We need a floating tapping holder for small machining centres. Our customers tap on BT30 machines whose feed and spindle don't stay quite in step, so a rigid holder tears threads or snaps taps. This one has to let the tap follow its own pitch while still driving it, forwards and in reverse. We'd make about 3,000 a year and I'd like it to cost us around €45.

It goes into a MAS 403 BT30 spindle (7:24 taper, gauge 31.75 mm, 46 mm flange, 16.1 mm drive slots, M12 pull stud) and takes ordinary ER32 collets to ISO 15488, for taps M3 to M20. Customers tighten the nut to 100 N m with their slotted ER32 wrench while a bench fixture holds the flange. The biggest taps need 80 N m either way, and small ones run at up to 1,500 rpm. The tap must be able to pull out at least 15 mm, since the spindle takes a few turns to reverse, and push in at least 4 mm. It should start to give below 100 N in both directions and come back to the same length within 0.3 mm, because that length is in the tool table. If someone programs the feed wrong, the ends of travel have to survive 1,500 N.

Keep it under 145 mm from gauge line to nut face at rest with a collet in, under 55 mm across so it gets down beside clamps, and under 1.5 kg without collet and tap. It lives in flood coolant and chips, but there's no coolant through the tool. Customers should be able to regrease it once a year without opening up the mechanism. Setters must be able to tell it from a rigid holder at a glance: our colour for floating holders is blue, and it mustn't flake off.

# The design

## What the tap asks for

Two motions have to be kept apart: the holder must turn the tap stiffly and let it slide easily. The load cases are:

- **Torque:** 80 N m from an M20 tap, but 100 N m from the wrench. The fixture holds the flange, so the wrench torque passes through the sliding drive too. I size the drive for 100 N m both ways.
- **End stops:** 1,500 N asked; I size for 2,000 N.
- **Float:** I take 18 mm out and 5 mm in.

## Turning without gripping the slide

| Question | Option | Result |
|---|---|---|
| Drive | Sliding keys at 14 mm radius | 80 N m / 0.014 m × 0.1 friction = 570 N of drag; the 100 N float is lost |
| | Bought recirculating ball spline | Recirculation that 23 mm of travel doesn't need, and hard on a €45 cost |
| | **Loose balls between races in body and spindle** | Roll half of each stroke; chosen |
| Home position | Two springs balanced against each other | An estimated 11 N of dry wiper drag / 23.8 N/mm combined rate = 0.46 mm of doubt; limit 0.3 |
| | **Both springs against one solid face** | No end play; chosen |
| Return spring | Round the spindle's stem | Its 45 mm needs barrel that neither guides nor drives: about 170 mm projection against 145 |
| | **Inside the spindle, behind the tap** | Uses room that is already there; chosen |
| Blue marking | Painted steel barrel | Paint can chip |
| | **Dyed aluminium sleeve** | Colour lies in the oxide coat, and the sleeve roofs the vents; chosen |

Twelve 3/16 inch balls run in four rows of three at 14 mm radius, touching at 45 degrees. Each carries 100 / (12 × 0.014 × cos 45°) = 840 N. I estimate a contact stress of 3,200 MPa, where 4,200 would dent the races. If only two rows carry, the estimate rises to about 4,070 MPa, so races and tracks must be placed within 0.03 mm.

The races are 5 mm wide for a 4.762 mm ball. That gives 0.168 mm of turning play at 14 mm radius, or 0.7 degrees either way.

## One face that is always home

A post is screwed into the body on the axis. A stop washer slides on it, and the compression spring holds the washer down on the post's shoulder. The weaker return spring lifts the spindle against the same washer.

- **Compression spring:** 2.5 mm wire, 22 N/mm, shortened 5 mm at home: 111 N, rising to 221 N.
- **Return spring:** 1.6 mm wire, 1.66 N/mm, shortened 24 mm: 40 N, rising to 70 N.

A push on the tap lifts the washer above 111 − 40 = 71 N. A pull leaves the washer behind and works only against the return spring.

The stops are solid. Pushing in, the washer meets the floor of the body's bore after 5 mm. Pulling out, the spindle's 3 mm rear web meets the end of the post's 13 mm guide after 18 mm. The post's weakest section is its 4.6 mm neck: 2,000 N / 16.6 mm² = 120 MPa. Tightening to 7 N m adds about 350 MPa of pull and 200 MPa of twist: some 590 MPa combined, where the tempered bar yields at about 750. Both springs are still open at the stops: 19 mm against 15 solid, and 27 against 21.

## Guiding the nose

The spindle's 33.96 mm stem runs in a 34 mm bore and its 27.94 mm tail in a 28 mm bore. At full pull-out only 5 mm of stem is left in its bore, with the 2 mm wiper groove in the middle of it, but 26 mm of tail is still guided, so the bearing points stay about 56 mm apart.

The nose has the ER32 cone, 34 mm long, with the socket running to 40 mm. A screwed plug closes the socket and floats with the spindle, so a long tap shank cannot block the push stroke.

## Keeping coolant out and letting air through

An O-ring in the bore's mouth wipes the stem. It holds no pressure, so 5% squeeze is enough and drag stays low. Air passes through the web's hole, four ports in the spindle and two 2.5 mm vents in the body. The vents open under the sleeve, into a recess with 1 mm of height. With nut, snap ring and sleeve off, they take a grease nozzle.

## Making 3,000 a year

This is batch work on CNC lathes and mills, from bar and tube, with no dedicated dies.

| Piece | Material | Process | What it asks of the shape |
|---|---|---|---|
| Body | 20MnCr5 | Turn, drill races, mill slots, carburise, grind, hone races | Wheel run-outs 2 mm wide at the bore floors; 0.5 mm inside corners |
| Spindle | 20MnCr5 | Turn, mill tracks, carburise, grind, lap tracks | Round track ends; relief at the shoulders |
| Collet nut | 20MnCr5 | Turn, thread, mill lip and slots, carburise and grind seat | Thread relief; slots end in the cutter's radius |
| Sleeve | 6061-T6 | Turn from tube, anodise, dye | Sloping groove flanks |
| Spring post, tap stop | 42CrMo4 | Turn from tempered bar, broach, blacken | Pilot hole deeper than the socket |
| Stop washer | C45 | Turn, harden, blacken | Plain steps |
| Springs | Spring steel | Coil, phosphate, oil | Closed ends |

The body's tail bore is blind, so a broach cannot pass through it. I drill the races into the solid as round holes, then let the bore open them into grooves. That serves the cost as well.

Bought parts are the twelve 100Cr6 balls, a 1.5 mm round-wire snap ring for a 40 mm shaft and a 33.5 × 1.5 NBR O-ring.

## Building it from the nose

1. Stand the greased body nose up. Drop in the compression spring and stop washer, and fit the O-ring.
2. Stick three balls in each spindle track with grease and slide the spindle in.
3. Through the collet socket, fit the return spring and post; tighten to 7 N m with thread lock.
4. Screw in the tap stop with sealant, 7 N m.
5. Slide on the sleeve, spring the snap ring into its groove and run on the nut.

## Check against the brief

| Target | Verdict |
|---|---|
| BT30 and ER32 interfaces | Met: 7:24 taper at 31.75 mm, 46 mm flange, 16.1 mm slots, M12 stud; 8 degree collet cone, M40 × 1.5 nut |
| 80 N m tap, 100 N m wrench | Sized for 100 N m; race denting and collet grip to be tested |
| Out 15 mm, in 4 mm | Met: 18 and 5 |
| Gives below 100 N | Pull met by sum: at most 40 + 11 = 51 N. Push not shown: 71 + about 9 weight with collet and tap + 11 dry wiper = 91 N, but 0.4 mm of extra spring length uses up the rest, so the compression spring needs a load limit at 24 mm. Balls that crept to their tracks' ends while idle would slide under torque, with drag like the keys'; light springs to recentre the rows aren't in the model yet. Both to be tested under torque |
| Returns within 0.3 mm | Solid face; to be tested |
| Stops take 1,500 N | Met: at 2,000 N the post's neck sees about 590 MPa of 750, the washer's seat under 10 |
| 145 mm projection | Met: 125 with the nut run home, up to 130.6 with a collet |
| 55 mm across | Met: 50, at the nut |
| 1.5 kg | Met: body 0.64 + spindle 0.34 + nut 0.13 + rest 0.14 = 1.25 kg |
| 1,500 rpm | To be tested, with a margin up to 2,000 rpm; there the 1.7 g snap ring feels about 1.5 N |
| Coolant and chips | Wiper, plug and covered vents; to be tested |
| Yearly grease | Met, through the vents |
| Blue, not flaking | Dyed anodising; wear to be tested |
| €45 | Not costed; piece prices at 3,000 a year must be worked out before release. Served by drilled races, loose balls and bar stock |

The trade-offs I accept:

- The body is only 2 mm thick between the drive slots and the tail bore's run-out.
- At full pull-out less than 3 mm of stem really bears in the bore, so side load there is hard on it.
- There is no slip clutch, so a jammed tap can break.
- An M3 tap feels the same 71 N as an M20.
- The bright steel has to be kept oiled.
- The retract height must allow for the pull-out stroke.

design.py (build123d, millimetres) builds the pieces and their assembly, and ends with product, the parts list, where each made piece names the folder of its shop programs. Its other words: bodies: what moves as one, the first standing still; joins: how the copies of a body hold; joints: a tree, each at 0 in the pose drawn; flexible: thin and springy; stops: copies that meet at the end of a range; followers: pushed along until they touch; springs: their two ends; order: each copy with the way it comes from, and how far; show: about six seconds of the product at work; stands: false if it is held, hung or bolted down; mounted: what a wall, door or bench holds; comes_out: pulls right out; spins: how it spins; pushed: stays until it is moved on; part_of: the larger machine; yearly: how many are made in a year; spec: the ratings, loads, sizes and flows of such a product.

FILE: design.py
"""BT30 tension and compression tapping holder with an ER32 nose, standing on its nut.

Four rows of balls turn the spindle, and roll between its tracks and the body's races as it floats. The return
spring holds the spindle up against the stop washer, which the stronger compression spring holds down on a
shoulder of the post: that is home. Wiper and tap stop shut the grease in; the slide breathes under the sleeve.
"""
from math import cos, radians, tan

from build123d import *


TENSION, COMPRESSION = 18, 5  # strokes from home
SPARE = 0.5  # room left where a stroke must not end
EDGE, ROOT_R = 0.3, 0.5  # broken edges, inside corners

# Shank to MAS 403 BT30; the body's heights count from the gauge line
GAUGE_D, TAPER_L, TAPER = 31.75, 48.4, 7 / 24
TIP_D = GAUGE_D - TAPER * TAPER_L
FLANGE_D, FLANGE_TOP, FLANGE_END = 46, -2, -22
VEE_Z, VEE_ROOT_D, VEE_W, VEE_FLANK = -13.6, 38, 8, 30  # for the tool changer
KEY_W, KEY_FLOOR, KEY_END, KEY_CHAMFER, KEY_FLARE = 16.1, 16.3, -19, 1, 0.6  # drive slots
KEY_ARC_Z = KEY_END + KEY_W / 2
KEY_RIM = (FLANGE_D**2 - KEY_W**2) ** 0.5 / 2  # where a slot's flanks meet the flange's rim
PILOT_D, PILOT_MOUTH_D = 12.5, 14.5  # seat of the pull stud
PILOT_L, STUD_M, STUD_PITCH, STUD_TAP_L, STUD_CORE_D, STUD_HOLE_L = 7, 12, 1.75, 24, 10.2, 29.5

# Barrel
BARREL_END, WAIST_D, WAIST_W, WAIST_FLANK = -51, 45.1, 3.5, 40
SEAT_D, BODY_END, MOUTH_D, MOUTH_L = 40, -92.5, 37, 2.5  # carries the sleeve
UNDERCUT, UNDERCUT_W = 0.3, 2  # run-out of the grinding wheel
BORE_D, BORE_STEP, TAIL_BORE, BORE_FLOOR = 34, -62.5, 28, -10  # guide the spindle's stem and tail
SLIDE_PLAY, TAIL_PLAY = 0.04, 0.06  # off the stem and the sleeve's seat; off the tail, which the balls centre
POCKET_D, POCKET_FLOOR = 20, 9  # takes the compression spring
WIPER_CORD, WIPER_Z, WIPER_GROOVE_D, WIPER_GROOVE_W = 1.5, -89.5, 36.8, 2  # no pressure to seal: squeezed 5%
VENT_D, VENT_Z = 2.5, BORE_STEP - UNDERCUT_W  # for air, and for a grease gun's nozzle

# Ball spline for 100 N m either way: 840 N and 3200 MPa on each ball, where 4200 would dent the races
ROWS, ROW_BALLS, BALL_D = 4, 3, 4.762  # 3/16 inch
RACE_D, RACE_L, CONTACT_ANGLE = 5, 36, 45  # races in the body; the spindle's tracks have the same radius
RACE_OFFSET = (RACE_D - BALL_D) / 2 * cos(radians(CONTACT_ANGLE))
RACE_R, TRACK_R = TAIL_BORE / 2 - RACE_OFFSET, TAIL_BORE / 2 + RACE_OFFSET  # their centres, placed within 0.03 so that the rows share the torque
RACE_MARGIN = 1  # at full tension the tracks still keep the lowest balls so far inside the races

# Sleeve and its snap ring; the sleeve's heights count from its top
SLEEVE_L, SLEEVE_TIP_D, SLEEVE_CONE_L = 32.5, 42, 6
GRIP_D, GRIP_W, GRIP_FLANK, GRIP_Z = 44.8, 6, 40, (-8.3, -18.8)
SLEEVE_BORE = SEAT_D + 0.1
RECESS_D, RECESS_L = 42, 22  # keeps coolant off the vents
WIRE_D, WIRE_GROOVE_R = 1.5, 0.8  # lighter than DIN 7993; its free bore is 38
WIRE_GAP = 12  # degrees
WIRE_Z = BARREL_END - SLEEVE_L - WIRE_D / 2

# Spindle with a nose to ISO 15488 ER32; its heights count from the nose
CONE_D, CONE_ANGLE = 32, 8
NOSE_M, NOSE_PITCH, NOSE_L, NOSE_CHAMFER = 40, 1.5, 16, 1  # thread under the nut
STEM_D, TAIL_D = BORE_D - SLIDE_PLAY, TAIL_BORE - TAIL_PLAY
LEAD_IN, LEAD_IN_L = 0.6, 1.5  # passes the wiper
SOCKET_D, SOCKET_L = 22.4, 40  # room for the collet and the tap's shank
CHAMBER_D, WEB_T, WEB_HOLE_D = 18, 3, 10.5  # takes the return spring
CONE_L = (CONE_D - SOCKET_D) / 2 / tan(radians(CONE_ANGLE))
STOP_M, STOP_PITCH, STOP_L, STOP_CHAMFER = 22, 1, 6, 0.7  # tap stop: the socket's floor

# Collet nut to ISO 15488 ER32; its heights count from its front
NUT_D, NUT_H, NUT_FRONT_CHAMFER, NUT_BACK_CHAMFER, NUT_ENTRY_D = 50, 23, 2, 0.8, 41
SLOTS, SLOT_W, SLOT_L, SLOT_FLOOR, SLOT_CHAMFER = 6, 6.3, 13.5, 22, 0.7
NUT_TURN = -2.5
NUT_MOUTH_D, NUT_LAND, NUT_CONE_ANGLE, NUT_CONE_TOP = 27.6, 0.3, 30, 3.2  # bears on the collet
NUT_CONE_D = NUT_MOUTH_D + 2 * (NUT_CONE_TOP - NUT_LAND) * tan(radians(NUT_CONE_ANGLE))
LIP_D, LIP_OFFSET, LIP_Z, LIP_TOP, LIP_ROOM_D = 32.8, 1.4, 5.2, 6.5, 37  # pulls the collet out
NUT_RELIEF_D, NUT_RELIEF_W = 40.4, 3

# Springs and what carries them
HEAD_D, HEAD_L, GUIDE_D = 17, 2, 13  # the post's head seats the return spring, its guide ends the tension stroke
SHANK_D, POST_D = 10, 8  # the post in the spindle's web, and in the stop washer
POST_M, POST_PITCH, POST_THREAD_L, POST_NECK_D, POST_NECK_L = 6, 1, 9, 4.6, 2
HEX_AF, HEX_L, HEX_PILOT_D, HEX_PILOT_L = 5, 3, 5.1, 3.8  # key sockets of post and tap stop
WASHER_D, WASHER_T, WASHER_PLAY = 27, 2, 0.2
SPIGOT_D, SPIGOT_L = 13.4, 3  # centres the compression spring
PUSH_D, PUSH_WIRE, PUSH_COILS, PUSH_FREE = 19, 2.5, 4, 29  # compression spring, 111 to 221 N: 71 to 190 N on the tap
PULL_D, PULL_WIRE, PULL_COILS, PULL_FREE = 17, 1.6, 11, 69  # return spring, 40 to 70 N and 440 to 770 MPa

# Heights above the floor
GAUGE_Z = 125
NOSE_Z = LIP_TOP  # with no collet in it, the nut runs on until its lip meets the nose
SLEEVE_Z = GAUGE_Z + BARREL_END
HOME_Z = GAUGE_Z + BORE_FLOOR - COMPRESSION - WASHER_T  # underside of the stop washer
STEM_TOP = GAUGE_Z + BORE_STEP - COMPRESSION - SPARE
STOP_Z = NOSE_Z + SOCKET_L
PUSH_Z, PULL_Z = HOME_Z + WASHER_T, STOP_Z + STOP_L + COMPRESSION + SPARE + HEAD_L
BALL_Z = GAUGE_Z + BORE_STEP + RACE_MARGIN + TENSION + COMPRESSION / 2  # the lowest balls

# Lengths that follow
SPINDLE_L, STEM_L = HOME_Z - NOSE_Z, STEM_TOP - NOSE_Z
PUSH_L, PULL_L = GAUGE_Z + POCKET_FLOOR - PUSH_Z, HOME_Z - WEB_T - PULL_Z
POST_L, SHANK_L, POST_END = WASHER_T + PUSH_L, WEB_T + TENSION, -WEB_T - PULL_L - HEAD_L
TRACK_FROM = BALL_Z - NOSE_Z - COMPRESSION / 2  # centres of a track's ends: the balls roll half of each stroke
TRACK_TO = BALL_Z - NOSE_Z + (ROW_BALLS - 1) * BALL_D + TENSION / 2 + SPARE
PORT_Z = GAUGE_Z + BORE_STEP - NOSE_Z  # the spring chamber breathes into the races' mouths

UP = (Align.CENTER, Align.CENTER, Align.MIN)
INWARD = {"rotation": 90, "align": (Align.CENTER, Align.MIN), "mode": Mode.SUBTRACT}  # a groove in a half section


def corners(sketch, *points):
    return [sketch.vertices().sort_by_distance(point)[0] for point in points]


def run_out(radius, z):
    """The points of a half section at the foot of a ground diameter that rises from a shoulder at z."""
    return (radius - UNDERCUT, z), (radius - UNDERCUT, z + UNDERCUT_W - 2 * UNDERCUT), (radius, z + UNDERCUT_W)


def drilled_hole(d, length):
    """A blind hole, upward from z = 0, that ends in the point of a 140 degree drill."""
    with BuildPart() as hole:
        with BuildSketch(Plane.XZ):
            Polygon((0, 0), (d / 2, 0), (d / 2, length), (0, length + d / 2 * tan(radians(20))), align=None)
        revolve()
    return hole.part


def key_socket():
    """The room of a hexagon socket and its pilot hole, upward from z = 0."""
    pilot = drilled_hole(HEX_PILOT_D, HEX_PILOT_L)
    with BuildPart() as socket:
        with BuildSketch():
            RegularPolygon(HEX_AF / 2, 6, major_radius=False)
        extrude(amount=HEX_L)
        add(pilot)
    return socket.part


def ball_track():
    """The room of one track in the spindle, on the axis."""
    with BuildPart() as track:
        with BuildSketch(Plane.XZ):
            with Locations((0, (TRACK_FROM + TRACK_TO) / 2)):
                SlotCenterToCenter(TRACK_TO - TRACK_FROM, RACE_D, rotation=90)
            split(bisect_by=Plane.YZ)
        revolve()
    return track.part


def ball_centres():
    return [row.position + Vector(Z=BALL_Z + n * BALL_D) for n in range(ROW_BALLS) for row in PolarLocations(TAIL_BORE / 2, ROWS)]


def drive_slot():
    """The room of one drive slot, facing -y."""
    with BuildPart() as slot:
        with BuildSketch(Plane.XZ.offset(KEY_FLOOR)):
            SlotOverall(-2 * KEY_END, KEY_W, rotation=90)
            with Locations((0, FLANGE_TOP - KEY_FLARE)):
                Trapezoid(KEY_W + 4, 2, 45, rotation=180, align=(Align.CENTER, Align.MAX))
            split(bisect_by=Plane.ZX.offset(FLANGE_TOP + 1), keep=Keep.BOTTOM)
        extrude(amount=FLANGE_D / 2 - KEY_FLOOR + 1)
        fillet(slot.edges().group_by(Axis.Y)[-1], ROOT_R)
        # chamfers along the flanks and round the end
        with BuildSketch():
            with Locations((0, KEY_CHAMFER - KEY_RIM)):
                Trapezoid(KEY_W + 4 * KEY_CHAMFER, 2 * KEY_CHAMFER, 45, align=(Align.CENTER, Align.MAX))
        extrude(amount=KEY_ARC_Z)
        with Locations(Location((0, KEY_CHAMFER - FLANGE_D / 2, KEY_ARC_Z), (90, 0, 0))):
            Cone(KEY_W / 2, KEY_W / 2 + 2 * KEY_CHAMFER, 2 * KEY_CHAMFER, align=UP)
    return slot.part


def wrench_slot():
    """The room of one slot in the nut, facing -y."""
    with BuildPart() as slot:
        with BuildSketch(Plane.XZ.offset(SLOT_FLOOR)):
            SlotOverall(2 * SLOT_L, SLOT_W, rotation=90)
        extrude(amount=NUT_D / 2 - SLOT_CHAMFER - SLOT_FLOOR)
        fillet(slot.edges().group_by(Axis.Y)[-1], ROOT_R)
        extrude(slot.faces().sort_by(Axis.Y)[0], amount=2 * SLOT_CHAMFER, taper=-45)
    return slot.part


def make_body():
    slot, stud_hole, race = drive_slot(), drilled_hole(STUD_CORE_D, STUD_HOLE_L), drilled_hole(RACE_D, RACE_L)
    rim, seat, neck = FLANGE_D / 2, (SEAT_D - SLIDE_PLAY) / 2, GAUGE_D / 2 - UNDERCUT
    with BuildPart() as body:
        with BuildSketch(Plane.XZ) as section:
            Polygon((0, TAPER_L), (0, POCKET_FLOOR), (POCKET_D / 2, POCKET_FLOOR), (POCKET_D / 2, BORE_FLOOR),
                    (TAIL_BORE / 2, BORE_FLOOR), (TAIL_BORE / 2, BORE_STEP), (BORE_D / 2, BORE_STEP), (BORE_D / 2, BODY_END),
                    (MOUTH_D / 2, BODY_END), (seat, BODY_END + MOUTH_L), (seat, BARREL_END), (rim, BARREL_END),
                    (rim, FLANGE_TOP), (neck, FLANGE_TOP), (neck, -2 * UNDERCUT), (GAUGE_D / 2, 0),
                    (TIP_D / 2, TAPER_L), align=None)
            chamfer(corners(section, (TIP_D / 2, TAPER_L), (rim, FLANGE_TOP), (rim, BARREL_END), (BORE_D / 2, BODY_END),
                            (TAIL_BORE / 2, BORE_STEP)), EDGE)
            fillet(corners(section, (neck, FLANGE_TOP), (seat, BARREL_END), (POCKET_D / 2, POCKET_FLOOR),
                           (TAIL_BORE / 2, BORE_FLOOR), (BORE_D / 2, BORE_STEP)), ROOT_R)
            with Locations((rim, VEE_Z)):
                Trapezoid(VEE_W, rim - VEE_ROOT_D / 2, 90 - VEE_FLANK, **INWARD)
            with Locations((rim, FLANGE_END - WAIST_W / 2)):
                Trapezoid(WAIST_W, rim - WAIST_D / 2, WAIST_FLANK, **INWARD)
            with Locations((SEAT_D / 2, WIRE_Z)):
                Circle(WIRE_GROOVE_R, mode=Mode.SUBTRACT)
            with Locations((0, WIPER_Z)):
                RectangleRounded(WIPER_GROOVE_D, WIPER_GROOVE_W, ROOT_R, mode=Mode.SUBTRACT)
            for bore, floor in ((BORE_D, BORE_STEP), (TAIL_BORE, BORE_FLOOR)):
                with Locations((0, floor - UNDERCUT_W / 2)):
                    RectangleRounded(bore + 2 * UNDERCUT, UNDERCUT_W, ROOT_R, mode=Mode.SUBTRACT)
        revolve()
        with Locations((0, 0, TAPER_L)):
            CounterSinkHole(PILOT_D / 2, PILOT_MOUTH_D / 2, PILOT_L, 60)
            Hole(STUD_M / 2, STUD_TAP_L)
            add(stud_hole, rotation=(180, 0, 0), mode=Mode.SUBTRACT)
        Hole(POST_M / 2)
        with PolarLocations(0, 2):
            add(slot, mode=Mode.SUBTRACT)
        with Locations((0, 0, BORE_STEP)), PolarLocations(RACE_R, ROWS):
            add(race, mode=Mode.SUBTRACT)
        with Locations(Location((0, 0, VENT_Z), (90, 0, 0))):
            Hole(VENT_D / 2)
    return body.part


def make_spindle():
    track = ball_track()
    nose, stem, tail, web, seat = NOSE_M / 2, STEM_D / 2, TAIL_D / 2, SPINDLE_L - WEB_T, SOCKET_L + STOP_L
    with BuildPart() as spindle:
        with BuildSketch(Plane.XZ) as section:
            Polygon((CONE_D / 2, 0), (nose, 0), (nose, NOSE_L), *run_out(stem, NOSE_L),
                    (stem, STEM_L - LEAD_IN_L), (stem - LEAD_IN, STEM_L), *run_out(tail, STEM_L),
                    (tail, SPINDLE_L - LEAD_IN_L), (tail - LEAD_IN, SPINDLE_L), (WEB_HOLE_D / 2, SPINDLE_L),
                    (WEB_HOLE_D / 2, web), (CHAMBER_D / 2, web), (CHAMBER_D / 2, seat), (STOP_M / 2, seat),
                    (STOP_M / 2, SOCKET_L), (SOCKET_D / 2, SOCKET_L), (SOCKET_D / 2, CONE_L), align=None)
            chamfer(corners(section, (nose, 0), (nose, NOSE_L)), NOSE_CHAMFER)
            fillet(corners(section, (stem - UNDERCUT, NOSE_L), (tail - UNDERCUT, STEM_L), (CHAMBER_D / 2, web), (STOP_M / 2, seat)), ROOT_R)
            with Locations((0, seat - UNDERCUT_W / 2)):
                RectangleRounded(SOCKET_D, UNDERCUT_W, ROOT_R, mode=Mode.SUBTRACT)
        revolve()
        with PolarLocations(TRACK_R, ROWS):
            add(track, mode=Mode.SUBTRACT)
            with Locations(Location((0, 0, PORT_Z), (0, 90, 0))):
                Hole(VENT_D / 2, TRACK_R / 2)
    return spindle.part


def make_collet_nut():
    slot = wrench_slot()
    with BuildPart() as nut:
        with BuildSketch(Plane.XZ) as section:
            Polygon((NUT_MOUTH_D / 2, 0), (NUT_D / 2, 0), (NUT_D / 2, NUT_H), (NOSE_M / 2, NUT_H),
                    (NOSE_M / 2, LIP_TOP + NUT_RELIEF_W), (NUT_MOUTH_D / 2, LIP_TOP), (NUT_MOUTH_D / 2, LIP_Z),
                    (NUT_CONE_D / 2, NUT_CONE_TOP), (NUT_MOUTH_D / 2, NUT_LAND), align=None)
            chamfer(corners(section, (NUT_D / 2, 0)), NUT_FRONT_CHAMFER)
            chamfer(corners(section, (NUT_D / 2, NUT_H)), NUT_BACK_CHAMFER)
            chamfer(corners(section, (NOSE_M / 2, NUT_H)), (NUT_ENTRY_D - NOSE_M) / 2)
            with Locations((0, LIP_TOP + NUT_RELIEF_W / 2)):
                RectangleRounded(NUT_RELIEF_D, NUT_RELIEF_W, ROOT_R, mode=Mode.SUBTRACT)
            with Locations((0, (NUT_CONE_TOP + LIP_Z) / 2)):
                RectangleRounded(LIP_ROOM_D, LIP_Z - NUT_CONE_TOP, ROOT_R, mode=Mode.SUBTRACT)
        revolve()
        with Locations((LIP_OFFSET, 0, LIP_Z)):
            Cylinder(LIP_D / 2, LIP_TOP - LIP_Z, align=UP, mode=Mode.SUBTRACT)
        with PolarLocations(0, SLOTS):
            add(slot, mode=Mode.SUBTRACT)
    return nut.part


def make_sleeve():
    rim = FLANGE_D / 2
    with BuildPart() as sleeve:
        with BuildSketch(Plane.XZ) as section:
            Polygon((SLEEVE_BORE / 2, 0), (SLEEVE_BORE / 2, -SLEEVE_L), (SLEEVE_TIP_D / 2, -SLEEVE_L),
                    (rim, SLEEVE_CONE_L - SLEEVE_L), (rim, 0), align=None)
            chamfer(corners(section, (rim, 0), (SLEEVE_BORE / 2, -SLEEVE_L)), EDGE)
            chamfer(corners(section, (SLEEVE_BORE / 2, 0)), ROOT_R)  # clears the radius under the body's shoulder
            with Locations([(rim, z) for z in GRIP_Z]):
                Trapezoid(GRIP_W, rim - GRIP_D / 2, GRIP_FLANK, **INWARD)
            with Locations((0, VENT_Z - BARREL_END)):
                Rectangle(RECESS_D, RECESS_L, mode=Mode.SUBTRACT)
        revolve()
    return sleeve.part


def make_spring_post():
    socket = key_socket()
    tip = POST_L + POST_THREAD_L
    steps = [(HEAD_D, POST_END), (GUIDE_D, POST_END + HEAD_L), (SHANK_D, -SHANK_L), (POST_D, 0),
             (POST_NECK_D, POST_L), (POST_M, POST_L + POST_NECK_L), (0, tip)]
    with BuildPart() as post:
        with BuildSketch(Plane.XZ) as section:
            for (d, start), (_, end) in zip(steps, steps[1:]):
                with Locations((0, start)):
                    Rectangle(d / 2, end - start, align=Align.MIN)
            chamfer(corners(section, (HEAD_D / 2, POST_END), (GUIDE_D / 2, -SHANK_L)), EDGE)
            chamfer(corners(section, (POST_M / 2, tip)), (POST_M - POST_NECK_D) / 2)
            fillet(corners(section, (GUIDE_D / 2, POST_END + HEAD_L)), EDGE)
        revolve()
        with Locations((0, 0, POST_END)):
            add(socket, mode=Mode.SUBTRACT)
    return post.part


def make_tap_stop():
    socket = key_socket()
    with BuildPart() as stop:
        Cylinder(STOP_M / 2, STOP_L, align=UP)
        chamfer(stop.edges().filter_by(GeomType.CIRCLE), STOP_CHAMFER)
        add(socket, mode=Mode.SUBTRACT)
    return stop.part


def make_stop_washer():
    with BuildPart() as washer:
        Cylinder(WASHER_D / 2, WASHER_T, align=UP)
        Cylinder(SPIGOT_D / 2, WASHER_T + SPIGOT_L, align=UP)
        fillet(washer.edges().sort_by_distance((0, 0, WASHER_T)).filter_by(GeomType.CIRCLE)[0], ROOT_R)
        chamfer(washer.edges().sort_by(Axis.Z)[-1], EDGE)
        Hole((POST_D + WASHER_PLAY) / 2)
    return washer.part


def coil(outside, wire, length):
    with BuildPart() as spring:
        Cylinder(outside / 2, length, align=UP)
        Hole(outside / 2 - wire)
    return spring.part


def make_compression_spring():
    return coil(PUSH_D, PUSH_WIRE, PUSH_L)


def make_return_spring():
    return coil(PULL_D, PULL_WIRE, PULL_L)


def make_ball():
    with BuildPart() as ball:
        Sphere(BALL_D / 2)
    return ball.part


def make_snap_ring():
    with BuildPart() as ring:
        Torus(SEAT_D / 2, WIRE_D / 2, major_angle=360 - WIRE_GAP, rotation=(0, 0, 90 + WIRE_GAP / 2), align=None)
    return ring.part


def make_wiper():
    with BuildPart() as wiper:
        Torus((WIPER_GROOVE_D - WIPER_CORD) / 2, WIPER_CORD / 2)
    return wiper.part


if __name__ == "__main__":
    ball = make_ball()
    assembly = Compound(children=[
        Location((0, 0, GAUGE_Z)) * make_body(),  # Body-1
        Location((0, 0, NOSE_Z)) * make_spindle(),  # Spindle-1
        Location((0, 0, 0), (0, 0, NUT_TURN)) * make_collet_nut(),  # Collet nut-1
        Location((0, 0, SLEEVE_Z)) * make_sleeve(),  # Sleeve-1
        Location((0, 0, GAUGE_Z + WIRE_Z)) * make_snap_ring(),  # Snap ring-1
        Location((0, 0, GAUGE_Z + WIPER_Z)) * make_wiper(),  # Wiper-1
        *[Location(at) * ball for at in ball_centres()],  # Ball
        Location((0, 0, HOME_Z)) * make_spring_post(),  # Spring post-1
        Location((0, 0, HOME_Z)) * make_stop_washer(),  # Stop washer-1
        Location((0, 0, PUSH_Z)) * make_compression_spring(),  # Compression spring-1
        Location((0, 0, PULL_Z)) * make_return_spring(),  # Return spring-1
        Location((0, 0, STOP_Z)) * make_tap_stop(),  # Tap stop-1
    ])


def thread(male, d, pitch, start, end):
    return {"male": male, "d": d, "pitch": pitch, "from": [0, 0, start], "to": [0, 0, end]}


def from_below(name, travel):
    return {"put": [name], "from": [0, 0, -1], "travel": travel}


BALLS = [f"Ball-{n + 1}" for n in range(ROWS * ROW_BALLS)]

product = {
    "name": "BT30 tension and compression tapping holder, ER32",
    "yearly": 3000,
    "part_of": "machining centre",
    "stands": False,
    "mounted": ["Body-1"],
    "pieces": {
        "Body": {"folder": "body", "material": "case-hardening steel 20MnCr5", "finish": "bright steel",
                 "threads": [thread(False, STUD_M, STUD_PITCH, TAPER_L - PILOT_L, TAPER_L - STUD_TAP_L),
                             thread(False, POST_M, POST_PITCH, POCKET_FLOOR, TAPER_L - STUD_HOLE_L)]},
        "Spindle": {"folder": "spindle", "material": "case-hardening steel 20MnCr5", "finish": "bright steel",
                    "threads": [thread(True, NOSE_M, NOSE_PITCH, 0, NOSE_L),
                                thread(False, STOP_M, STOP_PITCH, SOCKET_L, SOCKET_L + STOP_L - UNDERCUT_W)]},
        "Collet nut": {"folder": "collet_nut", "material": "case-hardening steel 20MnCr5", "finish": "bright steel",
                       "threads": [thread(False, NOSE_M, NOSE_PITCH, NUT_H, LIP_TOP + NUT_RELIEF_W)]},
        "Sleeve": {"folder": "sleeve", "material": "aluminium 6061-T6", "finish": "#3aa2ea anodised aluminium"},
        "Spring post": {"folder": "spring_post", "material": "alloy steel 42CrMo4", "finish": "blackened steel",
                        "threads": [thread(True, POST_M, POST_PITCH, POST_L + POST_THREAD_L, POST_L + POST_NECK_L)]},
        "Tap stop": {"folder": "tap_stop", "material": "alloy steel 42CrMo4", "finish": "blackened steel",
                     "threads": [thread(True, STOP_M, STOP_PITCH, STOP_L, 0)]},
        "Stop washer": {"folder": "stop_washer", "material": "steel C45", "finish": "blackened steel"},
        "Compression spring": {"folder": "compression_spring", "material": "spring steel", "finish": "phosphated steel"},
        "Return spring": {"folder": "return_spring", "material": "spring steel", "finish": "phosphated steel"},
        "Ball": {"bought": f"BALL {BALL_D}", "material": "bearing steel 100Cr6"},
        "Snap ring": {"bought": "round wire snap ring, on a shaft 40, wire 1.5", "material": "spring steel",
                      "finish": "blackened steel", "grams": 1.7, "flexible": True},
        "Wiper": {"bought": "ORING 33.5x1.5", "material": "rubber NBR"},
    },
    "bodies": {
        "body": ["Body-1"],
        "spindle": ["Spindle-1", "Tap stop-1"],
        "washer": ["Stop washer-1", "Compression spring-1"],
        "nut": ["Collet nut-1"],
        **{ball.lower(): [ball] for ball in BALLS},
    },
    "joins": [["Snap ring-1", "Body-1", "snap"]],
    "joints": [
        {"name": "float", "type": "slide", "on": "body", "moves": "spindle", "at": [0, 0, SLEEVE_Z], "axis": [0, 0, 1],
         "range": [-TENSION, COMPRESSION]},
        {"name": "cushion", "type": "slide", "on": "body", "moves": "washer", "at": [0, 0, HOME_Z], "axis": [0, 0, 1],
         "range": [0, COMPRESSION]},
        {"name": "nut", "type": "screw", "on": "spindle", "moves": "nut", "at": [0, 0, NOSE_Z + NOSE_L / 2], "axis": [0, 0, 1],
         "pitch": NOSE_PITCH, "range": [-360 * (NUT_H - NOSE_Z) / NOSE_PITCH, 0], "comes_out": True},
        *[{"name": ball.lower(), "type": "slide", "on": "spindle", "moves": ball.lower(), "at": list(at), "axis": [0, 0, 1],
           "range": [-COMPRESSION / 2, TENSION / 2]} for ball, at in zip(BALLS, ball_centres())],
    ],
    "followers": [
        {"joint": "cushion", "between": ["Stop washer-1", "Spindle-1"], "toward": -1},
        # under torque the balls roll; idle, they stay in their grease until a race's end pushes the row along
        *[{"joint": ball.lower(), "between": [ball, above], "pushed": True} for ball, above in zip(BALLS[::-1], ["Body-1"] * ROWS + BALLS[::-1])],
    ],
    "stops": [
        {"joint": "float", "at": -TENSION, "between": ["Spindle-1", "Spring post-1"]},
        {"joint": "cushion", "at": COMPRESSION, "between": ["Stop washer-1", "Body-1"]},  # ends the float too
        {"joint": "cushion", "at": 0, "between": ["Stop washer-1", "Spring post-1"]},
        {"joint": "nut", "at": 0, "between": ["Collet nut-1", "Spindle-1"]},  # empty; a collet stops it 1.2 to 5.6 sooner
    ],
    "springs": [
        {"copy": "Compression spring-1", "from": ["washer", [0, 0, PUSH_Z]], "to": ["body", [0, 0, PUSH_Z + PUSH_L]]},
        {"copy": "Return spring-1", "from": ["body", [0, 0, PULL_Z]], "to": ["spindle", [0, 0, PULL_Z + PULL_L]]},
    ],
    "order": [
        {"put": ["Body-1"]},  # nose up; bores, races, wiper and springs get lithium EP grease, NLGI 2
        from_below("Compression spring-1", 110),
        from_below("Stop washer-1", 90),
        from_below("Wiper-1", 10),  # folded into its groove
        {"group": "spline", "steps": [
            {"put": ["Spindle-1"]},
            *[{"put": [name], "from": list(Vector(1, 0).rotate(Axis.Z, 360 * n / ROWS)), "travel": 10}  # stuck in with grease
              for n, name in enumerate(BALLS)]]},
        from_below("@spline", 85),
        from_below("Return spring-1", 105),
        from_below("Spring post-1", 145),  # 7 N m, with thread lock
        from_below("Tap stop-1", 55),  # 7 N m, with thread sealant
        from_below("Sleeve-1", 70),
        from_below("Snap ring-1", 40),  # spread over the nose
        from_below("Collet nut-1", 20),
    ],
    "spins": {"axis": [0, 0, -1], "at": [0, 0, GAUGE_Z]},
    "show": [
        {"move": {"nut": -720}, "seconds": 0.8},
        {"move": {"nut": 0}, "seconds": 0.8},
        {"move": {"spin": 360, "float": COMPRESSION}, "seconds": 1},  # the tap meets the work
        {"move": {"spin": 900, "float": -TENSION / 2}, "seconds": 1.5},  # it draws itself in
        {"move": {"spin": 180, "float": -TENSION}, "seconds": 1.8},  # the machine reverses and withdraws
        {"move": {"spin": 0, "float": 0}, "seconds": 0.5},  # the tap comes free
    ],
    "spec": {
        "size": [NUT_D, NUT_D, GAUGE_Z + TAPER_L],
        "grams": 1250,
        "rpm": 2000,
        "mates": [["Body-1", "BT30 holder", [0, 0, GAUGE_Z], [0, 0, -1]], ["Body-1", "BT30 stud seat"],
                  ["Spindle-1", "ER32 chuck"], ["Collet nut-1", "ER32 nut"]],
        "work": [{"drive": "float", "by": "hand", "out": "float", "travel": TENSION + COMPRESSION}],
        "loads": [{"joint": "nut", "newton_metres": 100},  # the wrench; the tap puts as much on the balls
                  {"joint": "float", "newtons": 2000}],  # a feed that overruns either stop
    },
}
